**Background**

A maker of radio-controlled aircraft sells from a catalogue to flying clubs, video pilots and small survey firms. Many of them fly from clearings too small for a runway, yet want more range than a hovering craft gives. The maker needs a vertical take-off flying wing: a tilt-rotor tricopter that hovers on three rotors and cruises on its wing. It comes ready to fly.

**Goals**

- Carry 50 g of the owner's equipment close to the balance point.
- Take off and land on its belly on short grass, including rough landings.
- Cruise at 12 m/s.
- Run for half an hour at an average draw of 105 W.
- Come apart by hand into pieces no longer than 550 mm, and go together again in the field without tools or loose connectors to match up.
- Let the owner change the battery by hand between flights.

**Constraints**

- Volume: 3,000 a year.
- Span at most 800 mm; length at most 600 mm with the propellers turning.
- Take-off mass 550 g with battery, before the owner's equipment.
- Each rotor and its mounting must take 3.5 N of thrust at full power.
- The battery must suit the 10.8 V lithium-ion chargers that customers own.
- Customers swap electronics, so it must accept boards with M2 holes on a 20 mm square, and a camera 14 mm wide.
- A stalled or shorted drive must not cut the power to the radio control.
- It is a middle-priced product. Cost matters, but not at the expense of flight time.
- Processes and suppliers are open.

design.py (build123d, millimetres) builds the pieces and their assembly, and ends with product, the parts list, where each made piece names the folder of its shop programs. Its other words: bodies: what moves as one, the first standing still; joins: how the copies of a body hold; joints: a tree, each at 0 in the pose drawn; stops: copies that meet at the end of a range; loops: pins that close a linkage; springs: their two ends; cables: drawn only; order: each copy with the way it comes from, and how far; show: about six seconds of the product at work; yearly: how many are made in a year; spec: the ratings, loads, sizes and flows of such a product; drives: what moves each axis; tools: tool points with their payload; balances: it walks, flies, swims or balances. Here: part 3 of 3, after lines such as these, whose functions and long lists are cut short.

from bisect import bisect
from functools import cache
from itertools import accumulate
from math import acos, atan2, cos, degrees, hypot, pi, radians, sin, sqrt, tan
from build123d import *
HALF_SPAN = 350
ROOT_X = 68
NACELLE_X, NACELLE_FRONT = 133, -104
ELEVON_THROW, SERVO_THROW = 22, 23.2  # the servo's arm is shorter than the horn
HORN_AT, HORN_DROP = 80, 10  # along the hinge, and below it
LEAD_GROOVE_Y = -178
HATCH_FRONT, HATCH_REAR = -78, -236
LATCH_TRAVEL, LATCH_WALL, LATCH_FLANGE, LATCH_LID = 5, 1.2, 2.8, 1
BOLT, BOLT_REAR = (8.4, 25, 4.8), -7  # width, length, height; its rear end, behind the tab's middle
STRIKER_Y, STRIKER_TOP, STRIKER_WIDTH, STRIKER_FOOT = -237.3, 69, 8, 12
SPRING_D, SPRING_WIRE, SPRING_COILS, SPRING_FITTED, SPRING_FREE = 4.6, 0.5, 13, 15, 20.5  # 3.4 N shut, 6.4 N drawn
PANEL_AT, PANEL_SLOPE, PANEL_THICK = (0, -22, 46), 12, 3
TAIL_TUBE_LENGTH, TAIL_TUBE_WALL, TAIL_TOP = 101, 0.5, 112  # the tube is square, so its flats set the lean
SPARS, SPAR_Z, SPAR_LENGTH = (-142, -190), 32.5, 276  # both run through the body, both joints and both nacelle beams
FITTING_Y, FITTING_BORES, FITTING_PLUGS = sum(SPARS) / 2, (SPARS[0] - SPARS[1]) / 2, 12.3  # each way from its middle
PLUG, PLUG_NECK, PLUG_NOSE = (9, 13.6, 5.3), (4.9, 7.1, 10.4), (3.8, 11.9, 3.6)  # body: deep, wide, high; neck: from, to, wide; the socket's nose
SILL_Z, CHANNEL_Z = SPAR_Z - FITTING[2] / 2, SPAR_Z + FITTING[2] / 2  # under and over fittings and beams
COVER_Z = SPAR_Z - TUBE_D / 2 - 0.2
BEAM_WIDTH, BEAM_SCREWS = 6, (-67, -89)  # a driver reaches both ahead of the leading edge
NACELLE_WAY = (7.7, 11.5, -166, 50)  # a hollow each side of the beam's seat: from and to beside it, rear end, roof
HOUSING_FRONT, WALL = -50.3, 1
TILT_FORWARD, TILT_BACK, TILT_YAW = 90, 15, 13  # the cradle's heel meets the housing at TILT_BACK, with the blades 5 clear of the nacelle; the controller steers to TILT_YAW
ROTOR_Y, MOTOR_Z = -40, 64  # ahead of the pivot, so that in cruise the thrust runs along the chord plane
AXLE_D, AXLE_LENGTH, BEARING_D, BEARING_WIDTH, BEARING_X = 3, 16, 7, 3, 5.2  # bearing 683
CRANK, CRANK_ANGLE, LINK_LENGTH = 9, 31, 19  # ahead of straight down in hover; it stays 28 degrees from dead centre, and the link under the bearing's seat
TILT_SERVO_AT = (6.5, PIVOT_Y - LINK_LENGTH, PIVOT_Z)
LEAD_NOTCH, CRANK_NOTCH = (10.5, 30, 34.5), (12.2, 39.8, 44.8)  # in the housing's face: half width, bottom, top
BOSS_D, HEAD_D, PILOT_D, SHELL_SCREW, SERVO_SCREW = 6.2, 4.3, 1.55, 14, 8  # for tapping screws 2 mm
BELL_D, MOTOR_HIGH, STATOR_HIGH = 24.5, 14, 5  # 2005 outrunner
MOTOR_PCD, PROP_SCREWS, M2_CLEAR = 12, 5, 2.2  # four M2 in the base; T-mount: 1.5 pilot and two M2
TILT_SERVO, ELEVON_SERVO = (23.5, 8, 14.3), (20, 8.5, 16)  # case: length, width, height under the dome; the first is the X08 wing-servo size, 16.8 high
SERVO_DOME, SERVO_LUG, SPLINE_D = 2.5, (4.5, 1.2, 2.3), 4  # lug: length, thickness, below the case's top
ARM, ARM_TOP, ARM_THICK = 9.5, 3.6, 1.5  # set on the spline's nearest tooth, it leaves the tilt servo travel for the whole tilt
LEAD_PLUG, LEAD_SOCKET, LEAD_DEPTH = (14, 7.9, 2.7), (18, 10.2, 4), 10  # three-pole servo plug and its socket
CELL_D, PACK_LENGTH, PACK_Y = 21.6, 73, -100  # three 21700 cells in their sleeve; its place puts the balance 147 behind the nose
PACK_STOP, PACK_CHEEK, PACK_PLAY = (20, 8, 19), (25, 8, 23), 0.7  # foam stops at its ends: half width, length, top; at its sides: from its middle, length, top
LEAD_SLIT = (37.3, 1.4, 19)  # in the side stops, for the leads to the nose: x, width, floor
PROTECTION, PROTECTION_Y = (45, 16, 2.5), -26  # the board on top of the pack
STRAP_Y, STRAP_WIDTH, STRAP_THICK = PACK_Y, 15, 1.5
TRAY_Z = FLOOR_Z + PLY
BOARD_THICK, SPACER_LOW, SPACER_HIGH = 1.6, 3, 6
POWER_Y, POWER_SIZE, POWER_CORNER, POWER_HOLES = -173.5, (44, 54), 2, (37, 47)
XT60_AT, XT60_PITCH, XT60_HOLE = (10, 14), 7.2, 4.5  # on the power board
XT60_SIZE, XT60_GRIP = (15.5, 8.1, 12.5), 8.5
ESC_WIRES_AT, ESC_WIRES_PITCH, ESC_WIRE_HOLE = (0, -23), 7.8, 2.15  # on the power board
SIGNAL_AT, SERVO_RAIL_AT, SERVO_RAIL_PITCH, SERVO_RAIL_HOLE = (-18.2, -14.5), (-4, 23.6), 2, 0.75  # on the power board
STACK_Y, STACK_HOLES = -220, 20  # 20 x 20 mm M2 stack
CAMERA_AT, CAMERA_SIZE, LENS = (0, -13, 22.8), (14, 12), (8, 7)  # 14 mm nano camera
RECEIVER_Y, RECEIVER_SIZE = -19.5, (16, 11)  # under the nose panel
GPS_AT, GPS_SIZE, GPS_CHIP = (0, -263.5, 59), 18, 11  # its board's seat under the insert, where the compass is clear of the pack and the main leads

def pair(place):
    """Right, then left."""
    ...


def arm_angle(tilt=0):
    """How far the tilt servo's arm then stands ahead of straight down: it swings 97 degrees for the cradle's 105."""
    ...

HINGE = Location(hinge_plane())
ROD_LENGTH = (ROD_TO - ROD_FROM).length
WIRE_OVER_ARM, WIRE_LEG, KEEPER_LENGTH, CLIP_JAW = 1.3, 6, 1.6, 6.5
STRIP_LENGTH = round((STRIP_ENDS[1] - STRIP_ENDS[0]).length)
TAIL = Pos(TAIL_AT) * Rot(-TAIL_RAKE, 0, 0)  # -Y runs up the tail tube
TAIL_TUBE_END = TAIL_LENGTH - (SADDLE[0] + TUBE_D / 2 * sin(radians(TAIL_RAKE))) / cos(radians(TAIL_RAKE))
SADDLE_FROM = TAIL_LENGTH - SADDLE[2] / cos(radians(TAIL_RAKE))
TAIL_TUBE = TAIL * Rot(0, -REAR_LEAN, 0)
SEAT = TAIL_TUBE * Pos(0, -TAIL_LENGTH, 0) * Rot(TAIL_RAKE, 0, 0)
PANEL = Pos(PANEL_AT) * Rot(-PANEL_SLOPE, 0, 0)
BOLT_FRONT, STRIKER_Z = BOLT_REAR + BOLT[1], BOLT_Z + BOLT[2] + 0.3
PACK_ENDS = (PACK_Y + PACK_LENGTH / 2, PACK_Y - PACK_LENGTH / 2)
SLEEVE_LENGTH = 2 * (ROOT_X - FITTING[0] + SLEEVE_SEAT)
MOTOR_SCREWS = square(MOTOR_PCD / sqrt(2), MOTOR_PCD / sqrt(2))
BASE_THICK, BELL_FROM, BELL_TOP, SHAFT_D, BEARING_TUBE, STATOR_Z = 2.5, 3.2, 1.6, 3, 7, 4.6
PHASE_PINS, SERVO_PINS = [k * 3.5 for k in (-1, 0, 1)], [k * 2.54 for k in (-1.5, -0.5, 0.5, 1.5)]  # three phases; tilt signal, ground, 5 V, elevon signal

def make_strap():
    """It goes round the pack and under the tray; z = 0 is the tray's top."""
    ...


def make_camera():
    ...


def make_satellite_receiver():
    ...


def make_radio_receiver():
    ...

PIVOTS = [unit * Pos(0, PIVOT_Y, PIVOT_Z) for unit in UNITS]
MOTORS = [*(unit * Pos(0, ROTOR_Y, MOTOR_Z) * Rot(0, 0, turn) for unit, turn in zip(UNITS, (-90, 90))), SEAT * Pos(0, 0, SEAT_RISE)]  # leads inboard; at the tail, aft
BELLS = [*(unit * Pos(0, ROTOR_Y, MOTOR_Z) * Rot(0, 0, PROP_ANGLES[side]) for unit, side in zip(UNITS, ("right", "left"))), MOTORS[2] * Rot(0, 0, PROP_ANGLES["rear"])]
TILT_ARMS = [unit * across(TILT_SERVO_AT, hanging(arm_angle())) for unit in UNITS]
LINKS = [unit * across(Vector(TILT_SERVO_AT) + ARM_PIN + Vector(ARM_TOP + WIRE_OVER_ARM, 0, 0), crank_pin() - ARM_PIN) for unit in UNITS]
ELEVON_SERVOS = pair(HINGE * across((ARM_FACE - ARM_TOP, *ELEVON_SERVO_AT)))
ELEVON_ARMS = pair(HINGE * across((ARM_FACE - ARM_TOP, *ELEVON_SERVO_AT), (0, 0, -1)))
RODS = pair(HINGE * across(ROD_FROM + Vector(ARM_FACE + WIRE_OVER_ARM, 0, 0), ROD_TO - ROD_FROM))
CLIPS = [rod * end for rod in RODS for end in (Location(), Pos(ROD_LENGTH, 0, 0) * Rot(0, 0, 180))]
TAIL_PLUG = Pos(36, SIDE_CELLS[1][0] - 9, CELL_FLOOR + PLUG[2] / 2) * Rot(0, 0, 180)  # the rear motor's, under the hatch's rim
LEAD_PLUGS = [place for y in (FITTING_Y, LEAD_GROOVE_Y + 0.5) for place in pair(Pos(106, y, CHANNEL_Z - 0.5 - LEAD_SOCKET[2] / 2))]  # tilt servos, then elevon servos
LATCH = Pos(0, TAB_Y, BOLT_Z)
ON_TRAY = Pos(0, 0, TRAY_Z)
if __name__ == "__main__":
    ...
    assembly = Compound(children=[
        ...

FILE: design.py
        ON_TRAY * Pos(0, STRAP_Y, 0) * make_strap(),  # Strap-1
        Pos(CAMERA_AT) * make_camera(),  # Camera-1
        Pos(GPS_AT) * make_satellite_receiver(),  # Satellite receiver-1
        PANEL * Pos(0, RECEIVER_Y, -PANEL_THICK) * Rot(180, 0, 0) * make_radio_receiver(),  # Radio receiver-1
    ])


# ================================================================ Product
SIDES = ("right", "left")
FOAM, GLOSS, NYLON, CARBON = "#26282b plastic", "#0e0e10 plastic", "black plastic", "#1a1a1a plastic"
THRUST = 3.5  # newtons from each rotor at full power
MOTOR = "brushless outrunner motor 2005, 2100 rpm/V, 12 V 10 A"
TILT_DRIVE, ELEVON_DRIVE = "wing servo 23.5 x 8 x 16.8, metal gears, 120 degrees, 5 V 0.8 A, 0.18 N m", "micro servo 5 g, 5 V 0.5 A, 0.08 N m"


def copies(name, *numbers):
    return [f"{name}-{n}" for n in numbers]


def spot(place, x=0, y=0, z=0):
    return [round(v, 3) for v in (place * Pos(x, y, z)).position]


def along(place, x=0, y=0, z=1):
    return [round(v, 5) for v in ((place * Pos(x, y, z)).position - place.position).normalized()]


def made(folder, material, finish, **more):
    return {"folder": folder, "material": material, "finish": finish, **more}


def bought(name, material, finish, grams, **more):
    return {"bought": name, "material": material, "finish": finish, "grams": grams, **more}


def tapped(d, pitch, start, end, male=False):
    return {"male": male, "d": d, "pitch": pitch, "from": start, "to": end}


def pieces():
    shaft = [tapped(1.6, 0.35, [0, 0, ARM_TOP - 0.8], [0, 0, ARM_TOP - 5.5])]
    return {
        "Lower body": made("lower_body", "foam", FOAM), "Upper body": made("upper_body", "foam", FOAM), "Hatch": made("hatch", "foam", FOAM),
        "Right wing": made("right_wing", "foam", FOAM), "Left wing": made("left_wing", "foam", FOAM),
        "Right cover": made("right_cover", "foam", FOAM), "Left cover": made("left_cover", "foam", FOAM),
        "Right elevon": made("right_elevon", "foam", FOAM), "Left elevon": made("left_elevon", "foam", FOAM),
        "Nose panel": made("nose_panel", "foam", FOAM), "Belly pad": made("belly_pad", "foam", FOAM),
        "Insert": made("insert", "ABS", GLOSS), "Tail spine": made("tail_spine", "ABS", GLOSS),
        "Servo shell": made("servo_shell", "ABS", GLOSS), "Screw shell": made("screw_shell", "ABS", GLOSS),
        "Cradle": made("cradle", "PA6-GF30", NYLON), "Motor seat": made("motor_seat", "PA6-GF30", NYLON),
        "Nacelle beam": made("nacelle_beam", "PA6-GF30", NYLON),
        "Root fitting": made("root_fitting", "PA6", NYLON), "Root socket": made("root_socket", "PA6", NYLON),
        "Latch case": made("latch_case", "ABS", NYLON), "Latch bolt": made("latch_bolt", "ABS", NYLON), "Latch tab": made("latch_tab", "ABS", "#e03a1e plastic"),
        "Latch lid": made("latch_lid", "ABS", NYLON), "Striker": made("striker", "PA6", NYLON),
        "Latch spring": made("latch_spring", "stainless steel 304", "stainless steel"),
        "Horn": made("horn", "ABS", NYLON),
        "Tilt link": made("tilt_link", "stainless spring steel 301", "stainless steel"), "Elevon rod": made("elevon_rod", "stainless spring steel 301", "stainless steel"),
        "Hinge tape": made("hinge_tape", "PET", NYLON, flexible=True),
        "Inner film": made("inner_film", "PET", FOAM, flexible=True), "Outer film": made("outer_film", "PET", FOAM, flexible=True),
        "Tray": made("tray", "plywood", "plywood"), "Catch plate": made("catch_plate", "plywood", "plywood"),
        "Propeller plate": made("propeller_plate", "aluminium 5052-H32", "#a81c14 paint"),
        "Power board": made("power_board", "FR4", "green plastic"),
        "Band": bought("silicone band 5 x 0.6, stretched on", "silicone", "#f26a45 plastic", 0.4),
        "Spar": bought(f"roll-wrapped carbon tube 6 x 5 x {SPAR_LENGTH}", "carbon fibre", CARBON, 3.7),
        "Tail tube": bought(f"carbon square tube 6 x 6 x 0.5 x {TAIL_TUBE_LENGTH}", "carbon fibre", CARBON, 1.7),
        "Spar sleeve": bought(f"plastic guide tube 7 x 6.4 x {SLEEVE_LENGTH:g}", "ABS", NYLON, 0.8),
        "Carbon strip": bought(f"carbon strip 4 x 1 x {STRIP_LENGTH}", "carbon fibre", CARBON, 1.3),
        "Motor base": bought(MOTOR, "aluminium", "dark grey paint", 2.5, threads=[tapped(2, 0.4, [x, y, 0], [x, y, BASE_THICK]) for x, y in MOTOR_SCREWS]),
        "Motor stator": bought(MOTOR, "copper", "copper", 8.7),
        "Motor bell": bought(MOTOR, "aluminium", "#34363b paint", 6.7,
                             threads=[tapped(2, 0.4, [way * PROP_SCREWS / 2, 0, MOTOR_HIGH], [way * PROP_SCREWS / 2, 0, MOTOR_HIGH - 3.2]) for way in (1, -1)]),
        "Clockwise propeller": bought("propeller 6 x 2.6 inch, clockwise, T-mount", "PC", "#f2a51e plastic", 2.6),
        "Anticlockwise propeller": bought("propeller 6 x 2.6 inch, anticlockwise, T-mount", "PC", "#f2a51e plastic", 2.6),
        "Tilt servo": bought(TILT_DRIVE, "ABS", "#25304a plastic", 7.6), "Tilt servo shaft": bought(TILT_DRIVE, "brass", "brass", 0.8, threads=shaft),
        "Elevon servo": bought(ELEVON_DRIVE, "ABS", "#25304a plastic", 4.2), "Elevon servo shaft": bought(ELEVON_DRIVE, "brass", "brass", 0.6, threads=shaft),
        "Servo arm": bought("servo arm, 20-tooth spline", "PA6", "white plastic", 0.15),
        "Rod keeper": bought("silicone sleeve 1 x 3 x 1.6, pushed on", "silicone", "white plastic", 0.03),
        "Rod clip": bought("snap keeper for 1.2 mm pushrods", "PA6", "white plastic", 0.07),
        "Axle": {"bought": f"ISO2338 {AXLE_D}x{AXLE_LENGTH}"}, "Inner ring": {"bought": "BEARING 683"}, "Outer ring": {"bought": "BEARING 683"},
        "Arm screw": {"bought": "ISO7045 M1.6x4"}, "Motor screw": {"bought": "ISO7045 M2x4"}, "Propeller screw": {"bought": "ISO4762 M2x8", "finish": "blackened steel"},
        "Servo screw": {"bought": f"TAPPING 2x{SERVO_SCREW}"}, "Shell screw": {"bought": f"TAPPING 2x{SHELL_SCREW}", "finish": "blackened steel"},
        "Board screw": bought("nylon pan-head screw M2 x 10", "PA6", "white plastic", 0.05, threads=[tapped(2, 0.4, [0, 0, 0], [0, 0, -10], male=True)]),
        "Stack screw": bought("nylon pan-head screw M2 x 25", "PA6", "white plastic", 0.1, threads=[tapped(2, 0.4, [0, 0, 0], [0, 0, -25], male=True)]),
        "Nut": bought("nylon nut M2", "PA6", "white plastic", 0.02, threads=[tapped(2, 0.4, [0, 0, 0], [0, 0, 1.6])]),
        "Low spacer": bought("nylon spacer 2.2 x 4 x 3", "PA6", "white plastic", 0.03), "High spacer": bought("nylon spacer 2.2 x 4 x 6", "PA6", "white plastic", 0.06),
        "Motor plug": bought("keyed blind-mate plug, 3 crimped poles, 15 A", "PA6", "yellow plastic", 0.9), "Motor socket": bought("keyed blind-mate socket, 3 crimped poles, 15 A", "PA6", "yellow plastic", 0.8),
        "Servo plug": bought("keyed blind-mate plug, 4 crimped poles, 3 A", "PA6", NYLON, 0.6), "Servo socket": bought("keyed blind-mate socket, 4 crimped poles, 3 A", "PA6", NYLON, 0.6),
        "Lead plug": bought("servo plug JR, 3 poles 3 A", "PA6", NYLON, 0.3), "Lead socket": bought("servo socket JR, 3 poles 3 A", "PA6", NYLON, 0.5),
        "Battery socket": bought("connector XT60 male, 30 A steady, 60 A peak", "PA6", "yellow plastic", 3.3), "Battery plug": bought("connector XT60 female, 30 A steady, 60 A peak", "PA6", "yellow plastic", 3.2),
        "Battery": bought("battery pack 3S 21700 Li-ion 10.8 V 5000 mAh 45 A, with 60 A protection board and thermistor", "steel", "#22252b plastic", 217),
        "Strap": bought("hook-and-loop strap 15 x 200", "fabric", "red plastic", 1.2),
        "Speed controller": bought("speed controller, four in one, 20 A, 2S to 4S, 20 x 20", "FR4", "#1d2430 plastic", 4.5),
        "Flight controller": bought("flight controller with gyro, accelerometer and barometer, 5 V, 20 x 20", "FR4", "#1d2430 plastic", 4.5),
        "Video transmitter": bought("video transmitter 5.8 GHz 200 mW, 5 V, 20 x 20", "FR4", "#1d2430 plastic", 3),
        "Camera": bought("video camera 14 mm, 5 V", "ABS", NYLON, 3.3),
        "Satellite receiver": bought("satellite receiver with compass, 5 V", "FR4", "#b9a58a plastic", 4),
        "Radio receiver": bought("radio receiver 2.4 GHz, serial output, 5 V", "FR4", "#1d2430 plastic", 0.6),
    }


def bodies():
    found = {"frame": ["Lower body-1"], "latch": ["Latch bolt-1", "Latch tab-1"]}
    for n, side in enumerate(SIDES, 1):
        found[f"{side} cradle"] = [f"Cradle-{n}", f"Axle-{n}", f"Motor base-{n}", f"Motor stator-{n}", *copies("Inner ring", 2 * n - 1, 2 * n),
                                   *copies("Motor screw", *range(4 * n - 3, 4 * n + 1))]
        found[f"{side} tilt arm"] = [f"Tilt servo shaft-{n}", f"Servo arm-{n}", f"Arm screw-{n}"]
        found[f"{side} link"] = [f"Tilt link-{n}", f"Rod keeper-{n}"]
        found[f"{side} elevon"] = [f"{side.title()} elevon-1", f"Horn-{n}"]
        found[f"{side} elevon arm"] = [f"Elevon servo shaft-{n}", f"Servo arm-{n + 2}", f"Arm screw-{n + 2}"]
        found[f"{side} rod"] = [f"Elevon rod-{n}", *copies("Rod clip", 2 * n - 1, 2 * n)]
    for n, side in enumerate((*SIDES, "rear"), 1):
        found[f"{side} rotor"] = [f"Motor bell-{n}", PROPELLERS[n - 1], f"Propeller plate-{n}", *copies("Propeller screw", 2 * n - 1, 2 * n)]
    return found


PROPELLERS = ["Anticlockwise propeller-1", *copies("Clockwise propeller", 1, 2)]


def joins():
    # Foam takes primer and contact adhesive, nylon and carbon take epoxy; sockets, fittings and beams are glued with both spars through them.
    # The propeller screws come with a nylon locking patch and go in dry: no liquid may reach the polycarbonate hub.
    # The wing's two root plugs aren't joined to it: they float between the fitting and the cover.
    glued = [("Upper body-1", "Lower body-1"), ("Tray-1", "Lower body-1"), ("Camera-1", "Lower body-1"), ("Nose panel-1", "Upper body-1"),
             ("Radio receiver-1", "Nose panel-1"), ("Satellite receiver-1", "Upper body-1"), ("Insert-1", "Upper body-1"), ("Striker-1", "Upper body-1"),
             ("Tail tube-1", "Upper body-1"), ("Tail spine-1", "Upper body-1"), ("Motor seat-1", "Tail tube-1"), ("Motor socket-3", "Lower body-1"),
             ("Catch plate-1", "Hatch-1"), ("Latch lid-1", "Hatch-1"), ("Latch case-1", "Latch lid-1"), ("Latch tab-1", "Latch bolt-1"),
             *((f"{name} screw-{n}", "Tray-1") for name in ("Board", "Stack") for n in range(1, 5))]  # they stand as studs, so the boards come off from above
    plugged = [("Battery plug-1", "Battery socket-1"), ("Motor plug-3", "Motor socket-3"), *((f"Lead plug-{n}", f"Lead socket-{n}") for n in range(1, 5))]
    other = [["Battery socket-1", "Power board-1", "solder"],
             *([*halves, "press"] for halves in plugged),  # sprung contacts hold them, and a hand pulls them
             ["Strap-1", "Battery-1", "tie"], ["Strap-1", "Tray-1", "tie"]]  # it closes by hook and loop
    for n, side in enumerate(SIDES, 1):
        wing, elevon = f"{side.title()} wing-1", f"{side.title()} elevon-1"
        glued += [(f"Belly pad-{n}", "Lower body-1"), (f"Root socket-{n}", "Lower body-1"), (f"Root socket-{n}", "Upper body-1"),
                  *((name, f"Root socket-{n}") for name in (f"Motor socket-{n}", f"Servo socket-{n}", *copies("Spar sleeve", 1, 2))),
                  *((f"{name}-{n}", wing) for name in ("Root fitting", "Nacelle beam", "Carbon strip", "Elevon servo", "Hinge tape", "Inner film", "Outer film")),
                  *((name, wing) for name in copies("Lead socket", n, n + 2)),
                  (f"{side.title()} cover-1", wing), (f"Hinge tape-{n}", elevon), (f"Horn-{n}", elevon), (f"Axle-{n}", f"Cradle-{n}"),
                  (f"Outer ring-{2 * n - 1}", f"Screw shell-{n}"), (f"Outer ring-{2 * n}", f"Servo shell-{n}")]
        other += [[f"Root fitting-{n}", f"Root socket-{n}", "snap"],
                  *([f"Inner ring-{k}", f"Axle-{n}", "press"] for k in (2 * n - 1, 2 * n)),  # a push fit on an h8 pin
                  *([f"Band-{n}", f"{shell} shell-{n}", "tie"] for shell in ("Screw", "Servo")),  # it grips by its stretch
                  *([f"Rod clip-{k}", f"Elevon rod-{n}", "snap"] for k in (2 * n - 1, 2 * n)),
                  [f"Rod keeper-{n}", f"Tilt link-{n}", "press"]]  # the shell's wall, too, keeps the link's legs in their holes
    return [[*pieces, "glue"] for pieces in glued] + other


def servo_turn(tilt):
    """Degrees of the tilt servo from hover, to the tenth that stays inside the tilt."""
    return int(10 * (arm_angle() - arm_angle(tilt))) / 10


def hinge(name, on, moves, at, axis, **more):
    return {"name": name, "type": "hinge", "on": on, "moves": moves, "at": at, "axis": axis, **more}


def joints():
    found = [{"name": "latch", "type": "slide", "on": "frame", "moves": "latch", "at": spot(LATCH), "axis": [0, 1, 0], "range": [0, LATCH_TRAVEL]},
             hinge("rear rotor", "frame", "rear rotor", spot(BELLS[2]), along(BELLS[2]))]
    for k, side in enumerate(SIDES):
        outward, forward = along(ELEVON_ARMS[k]), [-1, 0, 0]
        down = [v * (1, -1)[k] for v in outward]  # plus lowers the trailing edge
        found += [
            hinge(f"{side} tilt", "frame", f"{side} cradle", spot(PIVOTS[k]), forward, range=[-TILT_BACK, TILT_FORWARD]),
            hinge(f"{side} tilt servo", "frame", f"{side} tilt arm", spot(TILT_ARMS[k]), forward, range=[servo_turn(-TILT_BACK), servo_turn(TILT_FORWARD)]),
            hinge(f"{side} link", f"{side} tilt arm", f"{side} link", spot(LINKS[k], z=-WIRE_OVER_ARM), forward),
            hinge(f"{side} rotor", f"{side} cradle", f"{side} rotor", spot(BELLS[k]), [0, 0, 1]),
            hinge(f"{side} elevon", "frame", f"{side} elevon", spot(pair(HINGE)[k], HORN_AT), down, range=[-ELEVON_THROW, ELEVON_THROW], flexes=f"Hinge tape-{k + 1}"),
            hinge(f"{side} elevon servo", "frame", f"{side} elevon arm", spot(ELEVON_ARMS[k]), down, range=[-SERVO_THROW, SERVO_THROW]),
            hinge(f"{side} rod", f"{side} elevon arm", f"{side} rod", spot(RODS[k], z=-WIRE_OVER_ARM), down)]
    return found


def loops():
    return [*({"between": [f"{side} link", f"{side} cradle"], "at": spot(link, LINK_LENGTH, 0, -2), "axis": [1, 0, 0]} for side, link in zip(SIDES, LINKS)),
            *({"between": [f"{side} rod", f"{side} elevon"], "at": spot(rod, ROD_LENGTH, 0, -2), "axis": along(rod)} for side, rod in zip(SIDES, RODS))]

def drives():
    # Rotors: 0.00455 N m an amp, 7 A steady and 10 A at full power; in hover a front one needs 0.028 N m.
    # Tilt servos: thrust acts 19 ahead of the pivot, which through the linkage is 0.045 N m in hover and 0.08 at full power.
    rotors = [{"joint": f"{side} rotor", "by": [f"Motor stator-{n}", f"Motor bell-{n}"], "rated": 0.0318, "peak": 0.045, "speed": 96000}
              for n, side in enumerate((*SIDES, "rear"), 1)]
    tilts = [{"joint": f"{side} tilt servo", "by": [f"Tilt servo-{n}", f"Tilt servo shaft-{n}"], "rated": 0.09, "peak": 0.18, "speed": 370} for n, side in enumerate(SIDES, 1)]
    elevons = [{"joint": f"{side} elevon servo", "by": [f"Elevon servo-{n}", f"Elevon servo shaft-{n}"], "rated": 0.04, "peak": 0.08, "speed": 600} for n, side in enumerate(SIDES, 1)]
    return rotors + tilts + elevons


def put(*names, way=(0, 0, 1), travel=30, **more):
    return {"put": list(names), "from": list(way), "travel": travel, **more}


def tail_steps():
    """The rear motor's crimped leads go down the tube, and are then clicked into their plug."""
    up = along(SEAT)
    return [{"group": "boom", "steps": [{"put": ["Motor seat-1"]}, put("Tail tube-1", way=along(TAIL, 0, 1, 0), travel=20)]},
            put("@boom", way=along(TAIL_TUBE)), put("Tail spine-1", way=along(TAIL)),
            put("Motor base-3", "Motor stator-3", "Motor bell-3", way=up), put(*copies("Motor screw", 9, 10, 11, 12), way=[-v for v in up], travel=40),
            {"put": ["Motor plug-3"], "path": [[-11, 0, 0], [0, 0, 60]]}]


def body_steps():
    """Boards, sockets and their leads are soldered up on the bench, and go into the open lower body as one loom."""
    down, rows = (0, 0, -1), range(1, 5)
    return [
        {"put": ["Lower body-1"]},
        {"group": "power", "steps": [{"put": ["Power board-1"]}, put("Battery socket-1")]},
        {"group": "tray", "steps": [
            {"put": ["Tray-1"]}, put(*copies("Board screw", *rows), *copies("Stack screw", *rows), way=down),
            put(*copies("Low spacer", *range(1, 9))), put("@power"), put("Speed controller-1"), put(*copies("High spacer", *rows)),
            put("Flight controller-1"), put(*copies("High spacer", 5, 6, 7, 8)), put("Video transmitter-1"), put(*copies("Nut", *range(1, 9))),
            {"put": ["Strap-1"], "in_place": "wound"}]},  # laid round the tray before this is glued down; it lies open until the pack is in
        put("@tray", travel=40), put("Camera-1"),
        {"group": "carry-through", "steps": [
            {"put": ["Root socket-1"]}, put(*copies("Spar sleeve", 1, 2), way=(-1, 0, 0), travel=10), put("Root socket-2", way=(-1, 0, 0), travel=10)]},
        put("@carry-through"), put(*copies("Motor socket", 1, 2, 3), *copies("Servo socket", 1, 2), travel=15),
        {"group": "top", "steps": [{"put": ["Upper body-1"]}, {"put": ["Striker-1"], "path": [[0, STRIKER_FOOT + 3, 0], [0, 0, 20]]}]},
        put("@top", travel=50), put("Satellite receiver-1"), put("Insert-1"),
        {"group": "panel", "steps": [{"put": ["Nose panel-1"]}, put("Radio receiver-1", way=down)]},
        put("@panel"), *tail_steps(), put(*copies("Belly pad", 1, 2), way=down, travel=10)]


def clip_step(k):
    place = CLIPS[k - 1]
    return {"put": [f"Rod clip-{k}"], "turn": {"at": spot(place), "axis": along(place), "angle": -30}, "path": [[-3.2 * v for v in along(place)], [0, 0, -12]]}


def wing_steps(n):
    """Motor and servos come with their plugs on: all leads are laid into open channels, and none is threaded or soldered in the foam."""
    side, out, down, right = SIDES[n - 1].title(), (1, -1)[n - 1], (0, 0, -1), (1, 0, 0)
    shaft, below = along(ELEVON_ARMS[n - 1]), along(pair(HINGE)[n - 1], 0, 0, -1)
    return [
        {"group": f"elevon drive {n}", "steps": [
            {"put": [f"Elevon servo-{n}", f"Elevon servo shaft-{n}"]}, put(f"Servo arm-{n + 2}", way=shaft, travel=10), put(f"Arm screw-{n + 2}", way=shaft, travel=10),
            put(f"Elevon rod-{n}", way=shaft, travel=8), clip_step(2 * n - 1), put(f"Horn-{n}", way=[-v for v in shaft], travel=8), clip_step(2 * n)]},
        {"group": f"cradle {n}", "steps": [
            {"put": [f"Cradle-{n}"]}, put(f"Axle-{n}", way=right), put(f"Motor base-{n}", f"Motor stator-{n}", f"Motor bell-{n}"),
            put(*copies("Motor screw", *range(4 * n - 3, 4 * n + 1)), way=down, travel=15),
            put(f"Inner ring-{2 * n - 1}", f"Outer ring-{2 * n - 1}", way=right, travel=10), put(f"Inner ring-{2 * n}", f"Outer ring-{2 * n}", way=(-1, 0, 0), travel=10)]},
        {"group": f"linkage {n}", "steps": [{"put": [f"Servo arm-{n}"]}, put(f"Tilt link-{n}", way=right), put(f"Rod keeper-{n}", way=(-1, 0, 0))]},
        {"group": f"nacelle {n}", "steps": [
            {"put": [f"Servo shell-{n}"]}, put(f"Tilt servo-{n}", f"Tilt servo shaft-{n}", way=right), put(*copies("Servo screw", 2 * n - 1, 2 * n), way=right),
            put(f"Nacelle beam-{n}", way=right), put(f"@cradle {n}", way=right), put(f"@linkage {n}", way=right), put(f"Arm screw-{n}", way=right),
            put(f"Screw shell-{n}", way=right), put(*copies("Shell screw", 2 * n - 1, 2 * n), way=right), put(f"Band-{n}", way=(0, -1, 0), travel=110)]},
        {"group": f"wing {n}", "steps": [
            {"put": [f"{side} wing-1"]}, put(f"Root fitting-{n}", f"Carbon strip-{n}", way=down, travel=15), put(f"Inner film-{n}", f"Outer film-{n}", way=down, travel=10),
            put(f"{side} elevon-1", way=(0, -1, 0), travel=50), put(f"Hinge tape-{n}", way=below, travel=10),
            put(f"@nacelle {n}", way=down, travel=70), put(f"@elevon drive {n}", way=down),
            put(f"Motor plug-{n}", f"Servo plug-{n}", *copies("Lead socket", n, n + 2), way=down, travel=15),
            {"put": copies("Lead plug", n, n + 2), "path": [[out * (LEAD_DEPTH + 0.5), 0, 0], [0, 0, -15]]}, put(f"{side} cover-1", way=down)]},
        put(f"@wing {n}", way=(out, 0, 0), travel=90)]


def order():
    rotors = [step for n in (1, 2, 3) for step in (
        put(PROPELLERS[n - 1], way=along(BELLS[n - 1])), put(f"Propeller plate-{n}", way=along(BELLS[n - 1])),
        put(*copies("Propeller screw", 2 * n - 1, 2 * n), way=along(BELLS[n - 1])))]
    return [
        *body_steps(), put(*copies("Spar", 1, 2), way=(1, 0, 0), travel=220), *wing_steps(1), *wing_steps(2),
        {"put": ["Battery-1"], "turn": {"at": [0, PACK_ENDS[0], PACK_STOP[2]], "axis": [-1, 0, 0], "angle": 25}, "path": [[0, -27, 13], [0, 0, 70]]},  # it goes in nose first
        put("Battery plug-1", travel=50),
        {"group": "latch", "steps": [{"put": ["Latch case-1"]}, put("Latch bolt-1", travel=10), put("Latch spring-1", travel=10), put("Latch lid-1", travel=20)]},
        {"group": "hatch", "steps": [{"put": ["Hatch-1"]}, put("Catch plate-1", "@latch", way=(0, 0, -1), travel=40), put("Latch tab-1", travel=15)]},
        {"put": ["@hatch"], "turn": {"at": [0, HATCH_FRONT + 1, 63], "axis": [-1, 0, 0], "angle": 15}, "path": [[0, -10, 2], [0, 0, 50]], "aside": {"Latch bolt-1": [0, LATCH_TRAVEL, 0]}},
        *rotors]


def show():
    def spin(turns):
        return {"right rotor": 360 * turns, "left rotor": -360 * turns}

    def tilt(right, left):
        return {"right tilt servo": servo_turn(right), "left tilt servo": servo_turn(left)}

    def elevons(right, left):
        return {"right elevon servo": right, "left elevon servo": left}

    return [
        {"move": {**spin(3), "rear rotor": -1080}, "seconds": 1, "steady": True},  # hover
        {"move": {**spin(5), "rear rotor": -1800, **tilt(TILT_YAW, -TILT_YAW)}, "seconds": 0.7, "steady": True},  # yaw
        {"move": {**spin(8), "rear rotor": -2880, **tilt(45, 45)}, "seconds": 1, "steady": True},  # gathers speed
        {"move": {**spin(11), "rear rotor": -3240, **tilt(TILT_FORWARD, TILT_FORWARD)}, "seconds": 1, "steady": True},  # the wing carries; the rear rotor stops
        {"move": {**spin(13), **elevons(21, -21)}, "seconds": 0.7, "steady": True},  # rolls
        {"move": {**spin(15), **elevons(-21, -21)}, "seconds": 0.7, "steady": True},  # pitches up
        {"move": {**spin(19), "rear rotor": -4320, **tilt(0, 0), **elevons(0, 0)}, "seconds": 1.3, "steady": True}]  # back to hover


# Supply rails:
#   pack 9 to 12.6 V, 13 A in hover and 32 A with every drive at its peak: 45 A battery with its 60 A protection board > XT60 > power board;
#     the flight controller lands at 9.3 V, well before the pack's board cuts out
#   motors, 3 x 10 A at peak: 40 A fuse and shunt > speed controller, by two 16 AWG PTFE wires
#   servos, 5 V 3 A for 2.6 A with all four stalled: its own fuse and converter, ahead of the motors' fuse > four-way plug, 2 A a contact > 1.3 A to each wing's servo socket
#   electronics, 5 V 3 A for 0.9 A: a second fuse and converter, also ahead of it > flight controller (eight-way lead, with current and voltage sense) > receivers, camera, transmitter
# Drives and sensors:
#   front motors: speed controller channels 1 and 2, three 22 AWG PTFE phases each, through the motor's own plug in the wing joint, under the nacelle beam and out of the housing's face
#   rear motor: channel 3, through its plug beside the stack and the tail tube; the motors are sensorless, have no brake, and are cooled by their propellers' wash
#   tilt and elevon servos: two flight controller outputs and the servo rail to each wing's servo socket; a Y lead from the root plug to each servo's own plug under the cover
#   gyro, accelerometer and barometer sit on the flight controller; satellite receiver, radio receiver and camera each have a lead to it
#   the leads to the nose run under the spars and along the bay's walls, outside the pack's way
#   there is no stop button: disarming by radio cuts the motor signals, and the XT60 plug cuts all power
PHASE_D, SUPPLY_D, SIGNAL_D, CORE_D = 1.2, 2.2, 1, 0.8
SERVO_COLOURS = ("brown rubber", "red rubber", "orange rubber")  # ground, 5 V, signal
PHASE_COLOURS = ("black rubber", "#d9cf6a rubber", "black rubber")


def lead(d, finish, points, way=1):
    """points: (x, y, z), with a body's name in front where it isn't the frame; way -1 lays it on the left."""
    named = [p if isinstance(p[0], str) else ("frame", *p) for p in points]
    spots = [Vector(way * x, y, z) for _, x, y, z in named]
    runs = [(b - a).normalized() for a, b in zip(spots, spots[1:])]
    ways = [runs[0], *((a + b).normalized() for a, b in zip(runs, runs[1:])), runs[-1]]
    return {"d": d, "finish": finish, "through": [[p[0], [round(v, 2) for v in at], [round(v, 3) for v in to]] for p, at, to in zip(named, spots, ways)]}


def wing_cables(side, way):
    back, x, cradle, board_z = PLUG[0], NACELLE_X, f"{side} cradle", TRAY_Z + SPACER_LOW + BOARD_THICK
    motor_y, servo_y, pad_z, socket_z = FITTING_Y + FITTING_PLUGS, FITTING_Y - FITTING_PLUGS, board_z + 1, board_z + 1.5 + SPACER_HIGH + BOARD_THICK
    hollow, notch_z, under_beam = x - (NACELLE_WAY[0] + NACELLE_WAY[1]) / 2, (LEAD_NOTCH[1] + LEAD_NOTCH[2]) / 2, SILL_Z - 2.5
    found = []
    for k, pin, colour in zip((-1, 0, 1), PHASE_PINS, PHASE_COLOURS):
        s, pad, pin = 1.3 * k, STACK_Y + 4.5 + 3 * k, motor_y + pin
        found += [
            lead(PHASE_D, colour, [(14.5, pad, pad_z), (19, pad, pad_z + 0.5), (27 - s, -203, 19), (28 - s, SPARS[1], 23), (29 - s, -170, 28),
                                   (40, pin - 1, SPAR_Z), (50, pin, SPAR_Z), (ROOT_X - back, pin, SPAR_Z)], way),
            lead(PHASE_D, colour, [(ROOT_X + back, pin, SPAR_Z), (84, pin, SPAR_Z), (98, motor_y - 2 + s, SPAR_Z), (116, motor_y - 4 + s, 33), (hollow - 0.3 - s, -153, 35.5),
                                   (hollow - s, SPARS[0], 38.5), (hollow - s, NACELLE_FRONT - 8, 33), (hollow - s, NACELLE_FRONT - 1, 31), (x - 5 - s, -98, 27), (x - s, BEAM_SCREWS[1] - 1, under_beam),
                                   (x - s, BEAM_SCREWS[0] + 1, under_beam), (x - 4 - s, -58, 28), (x - 7.5 - s, HOUSING_FRONT - 0.5, notch_z), (x - 12.5 - s, -45, 39),
                                   (cradle, x - 17.5, ROTOR_Y - 3 + s, 56), (cradle, x - 15, ROTOR_Y + s, MOTOR_Z + 0.7), (cradle, x - 11.5, ROTOR_Y + s, MOTOR_Z + 1.2)], way)]
    # Body: each servo's signal from the flight controller, ground and 5 V from the power board
    tilt_pin, ground_pin, plus_pin, elevon_pin = (servo_y - pin for pin in SERVO_PINS)
    ground, plus, signal = SERVO_COLOURS
    for s, pin in ((0.5, tilt_pin), (-0.5, elevon_pin)):
        found.append(lead(CORE_D, signal, [(14.8, STACK_Y + s, socket_z), (19, STACK_Y + s, socket_z), (24 - s, -210, 24), (25 - s, SPARS[1], 26), (31, pin - 2, 30.5),
                                           (42, pin, SPAR_Z), (ROOT_X - back, pin, SPAR_Z)], way))
    for contact, pin, colour in ((0.5, ground_pin, ground), (1.5, plus_pin, plus)):
        start, rail_y = way * SERVO_RAIL_AT[0] + contact * SERVO_RAIL_PITCH, POWER_Y + SERVO_RAIL_AT[1]
        found.append(lead(CORE_D, colour, [(start, rail_y, board_z + 6), (start, rail_y - 1, board_z + 10), (start, rail_y - 9, 27), (start + 5, pin + 6, 28 + contact), (30, pin, 31 + contact),
                                           (45, pin, SPAR_Z), (ROOT_X - back, pin, SPAR_Z)], way))
    # Wing: the Y lead, then each servo's own lead; all four keyed plugs have the same order of poles
    _, width, height = ELEVON_SERVO
    servo = [spot(ELEVON_SERVOS[0], -width / 2 + aside, 0, -SERVO_DOME - height - behind) for aside, behind in ((2.5, 4), (1.9, 0))]
    rear, low = TILT_SERVO_AT[1] + TILT_SERVO[1] / 2 - TILT_SERVO[0], way * x - 6
    (mouth, tilt_y, plug_z), (_, elevon_y, _) = spot(LEAD_PLUGS[0]), spot(LEAD_PLUGS[2])
    tail, nose = mouth + LEAD_PLUG[0] - LEAD_DEPTH, mouth - LEAD_SOCKET[0]
    for k, colour, pins in zip((-way, 0, way), SERVO_COLOURS, ((ground_pin,) * 2, (plus_pin,) * 2, (tilt_pin, elevon_pin))):
        s = 0.85 * k
        found += [
            *(lead(CORE_D, colour, [(ROOT_X + back, pin, SPAR_Z), ((ROOT_X + back + nose) / 2, (pin + y) / 2, SPAR_Z + 1 + s), (nose, y, plug_z)], way)
              for pin, y in zip(pins, (tilt_y + 2.54 * k, elevon_y + 2.54 * k))),
            lead(CORE_D, colour, [(tail, elevon_y + 2.54 * k, plug_z), (118, LEAD_GROOVE_Y + s, SPAR_Z), (x - 6.5, LEAD_GROOVE_Y + s, COVER_Z + 0.4), (x - 3, LEAD_GROOVE_Y + s, SILL_Z - 0.6),
                                  (x + 3, LEAD_GROOVE_Y + s, SILL_Z - 0.6), (x + 6.5, LEAD_GROOVE_Y + s, COVER_Z + 0.4), (148, LEAD_GROOVE_Y + s, 31.5), *((u, v + s, w) for u, v, w in servo)], way),
            lead(CORE_D, colour, [(way * tail, tilt_y + 2.54 * k, plug_z), (way * 117, tilt_y + 1 + s, plug_z), (way * (hollow - s), -160, 37), (way * (hollow - s), -148, 42.5),
                                  (way * (hollow - s), NACELLE_FRONT - 10, 44), (way * (hollow - s), NACELLE_FRONT - 3, 44), (way * (hollow + 2 - s), NACELLE_FRONT + 1.7, 43.6),
                                  *([(-x, NACELLE_FRONT + 3 + s, 43.4)] if way < 0 else []), (low - way * s, rear - 2, 44.6), (low - way * s, rear, 45.3)])]
    return found


def body_cables():
    board_z = TRAY_Z + SPACER_LOW + BOARD_THICK
    level = [board_z + 1.5 + k * (BOARD_THICK + SPACER_HIGH) for k in range(3)]  # the stack's sockets
    front, back, plug_y, pack_y = STACK_Y + 14.8, STACK_Y - 14.8, POWER_Y + XT60_AT[1], PACK_Y + PROTECTION_Y - 3
    pack_z, plug_z = TRAY_Z + CELL_D + PROTECTION[2], board_z + XT60_SIZE[2] + XT60_GRIP
    wire_x, wire_y, (signal_x, signal_y) = ESC_WIRES_PITCH / 2, POWER_Y + ESC_WIRES_AT[1], (SIGNAL_AT[0], POWER_Y + SIGNAL_AT[1])
    found = []
    for way, colour in ((1, "red rubber"), (-1, "black rubber")):
        pole = XT60_AT[0] + way * XT60_PITCH / 2
        found += [lead(SUPPLY_D, colour, [(pole, pack_y, pack_z), (pole, pack_y, pack_z + 6), (pole, (pack_y + plug_y) / 2, 53), (pole, plug_y, plug_z + 6), (pole, plug_y, plug_z)]),
                  lead(SUPPLY_D, colour, [(wire_x, wire_y, board_z), (wire_x, wire_y - 0.5, board_z + 2), (wire_x, wire_y - 5, board_z + 3.5), (4, STACK_Y + 13.5, board_z + 1.55)], way)]
    plug_x, tail_y, tail_z = spot(TAIL_PLUG)
    for k, pin, colour in zip((-1, 0, 1), PHASE_PINS, PHASE_COLOURS):
        pad, s = STACK_Y - 4.5 + 3 * k, 1.3 * k
        found += [
            lead(PHASE_D, colour, [(14.5, pad, board_z + 1), (19, pad, board_z + 1.5), (28, STACK_Y - 3 + s, 26), (38, STACK_Y - 3 + s, tail_z), (50, STACK_Y - 3 + s, tail_z),
                                   (55 - s, (STACK_Y + tail_y - 3) / 2 - pin / 3, tail_z + s), (50, tail_y - pin, tail_z), (plug_x + PLUG[0], tail_y - pin, tail_z)]),
            lead(PHASE_D, colour, [
                (plug_x - PLUG[0], tail_y + pin, tail_z), (22, tail_y + pin - 1, tail_z + 2), (18.5 - s, STACK_Y, 35), (13 - s, -252, 37), (-s, -286, 46), (-s, -297.5, 58),
                *(spot(TAIL_TUBE, -s, -along_tube, 0) for along_tube in (TAIL_TUBE_END - TAIL_TUBE_LENGTH, 30, SADDLE_FROM, TAIL_TUBE_END + 4)),
                *(spot(SEAT, *p) for p in ((-s, -1, 0.5), (1.5 - s, -13, 0.5), (4.2 - k, -23, 3), (3 - k, -22 + k, 9), (-s, -15, 8.3), (-s, -11.5, 8)))])]
    grey, (slit_x, _, slit_z) = "grey rubber", LEAD_SLIT
    wall = [(17, -196, 25), (31, -175, 21), *((slit_x, PACK_Y + y, slit_z + 0.6) for y in (-PACK_CHEEK[0] - 11, -PACK_CHEEK[0] - 5, PACK_CHEEK[0] + 5, PACK_CHEEK[0] + 11)), (30, -50, 23)]
    return [
        *found,
        lead(SIGNAL_D, grey, [(signal_x, signal_y, board_z + 4), (signal_x, signal_y - 1, 22), (-13, -195, 24), (-4, front + 4, level[1]), (-4, front, level[1])]),
        lead(SIGNAL_D, grey, [(-3, back - 0.4, level[0]), (-3, back - 3, level[0]), (-3, back - 6.5, level[0] + 3.8), (-3, back - 3, level[1]), (-3, back, level[1])]),
        lead(SIGNAL_D, grey, [(2, front, level[1]), (2, front + 2.5, level[1]), (2, front + 6, level[1] + 3.8), (2, front + 2.5, level[2]), (2, front - 1.6, level[2])]),
        lead(SIGNAL_D, grey, [(3, back, level[1]), (3, back - 8, level[1]), (5, -262, 36), (0, GPS_AT[1] - 4, 51), (0, GPS_AT[1] - 4, GPS_AT[2] - 1.6)]),
        lead(SIGNAL_D, grey, [(1.5, front, level[1]), (2.5, front + 6, level[1] + 1.5), *wall, (12, -45, 30), spot(PANEL, 7, RECEIVER_Y, -PANEL_THICK - 10), spot(PANEL, 7, RECEIVER_Y, -PANEL_THICK - 1.2)], -1),
        lead(SIGNAL_D, grey, [(4.5, front, level[1]), (5.5, front + 5, level[1]), *wall, (9, -37, CAMERA_AT[2]),
                              (3, CAMERA_AT[1] - CAMERA_SIZE[1] - 4, CAMERA_AT[2]), (3, CAMERA_AT[1] - CAMERA_SIZE[1], CAMERA_AT[2])])]


product = {
    "name": "Tilt-rotor flying wing",
    "yearly": 3000,
    "balances": True,
    "pieces": pieces(),
    "bodies": bodies(),
    "joins": joins(),
    "joints": joints(),
    "loops": loops(),
    "drives": drives(),
    "stops": [*({"joint": "latch", "at": at, "between": ["Latch bolt-1", "Latch case-1"]} for at in (0, LATCH_TRAVEL)),
              *({"joint": f"{side} tilt", "at": -TILT_BACK, "between": [f"Cradle-{n}", f"Servo shell-{n}"]} for n, side in enumerate(SIDES, 1))],
    "springs": [{"copy": "Latch spring-1", "from": ["frame", spot(LATCH, 0, BOLT_FRONT + SPRING_FITTED, BOLT[2] / 2)], "to": ["latch", spot(LATCH, 0, BOLT_FRONT, BOLT[2] / 2)]}],
    "tools": [{"on": "Battery-1", "at": [0, PACK_Y, TRAY_Z + CELL_D], "payload_kg": 0.05}],  # the owner's gear rides under the strap on top of the pack, near the balance
    "cables": [*wing_cables("right", 1), *wing_cables("left", -1), *body_cables()],
    "order": order(),
    "show": show(),
    "spec": {"size": [2 * HALF_SPAN, 430, None], "grams": 550, "volts": 10.8, "watts": 105, "run_hours": 0.5,
             "loads": [{"on": f"Motor base-{n}", "newtons": THRUST, "way": along(motor), "at": spot(motor)} for n, motor in enumerate(MOTORS, 1)]},
}
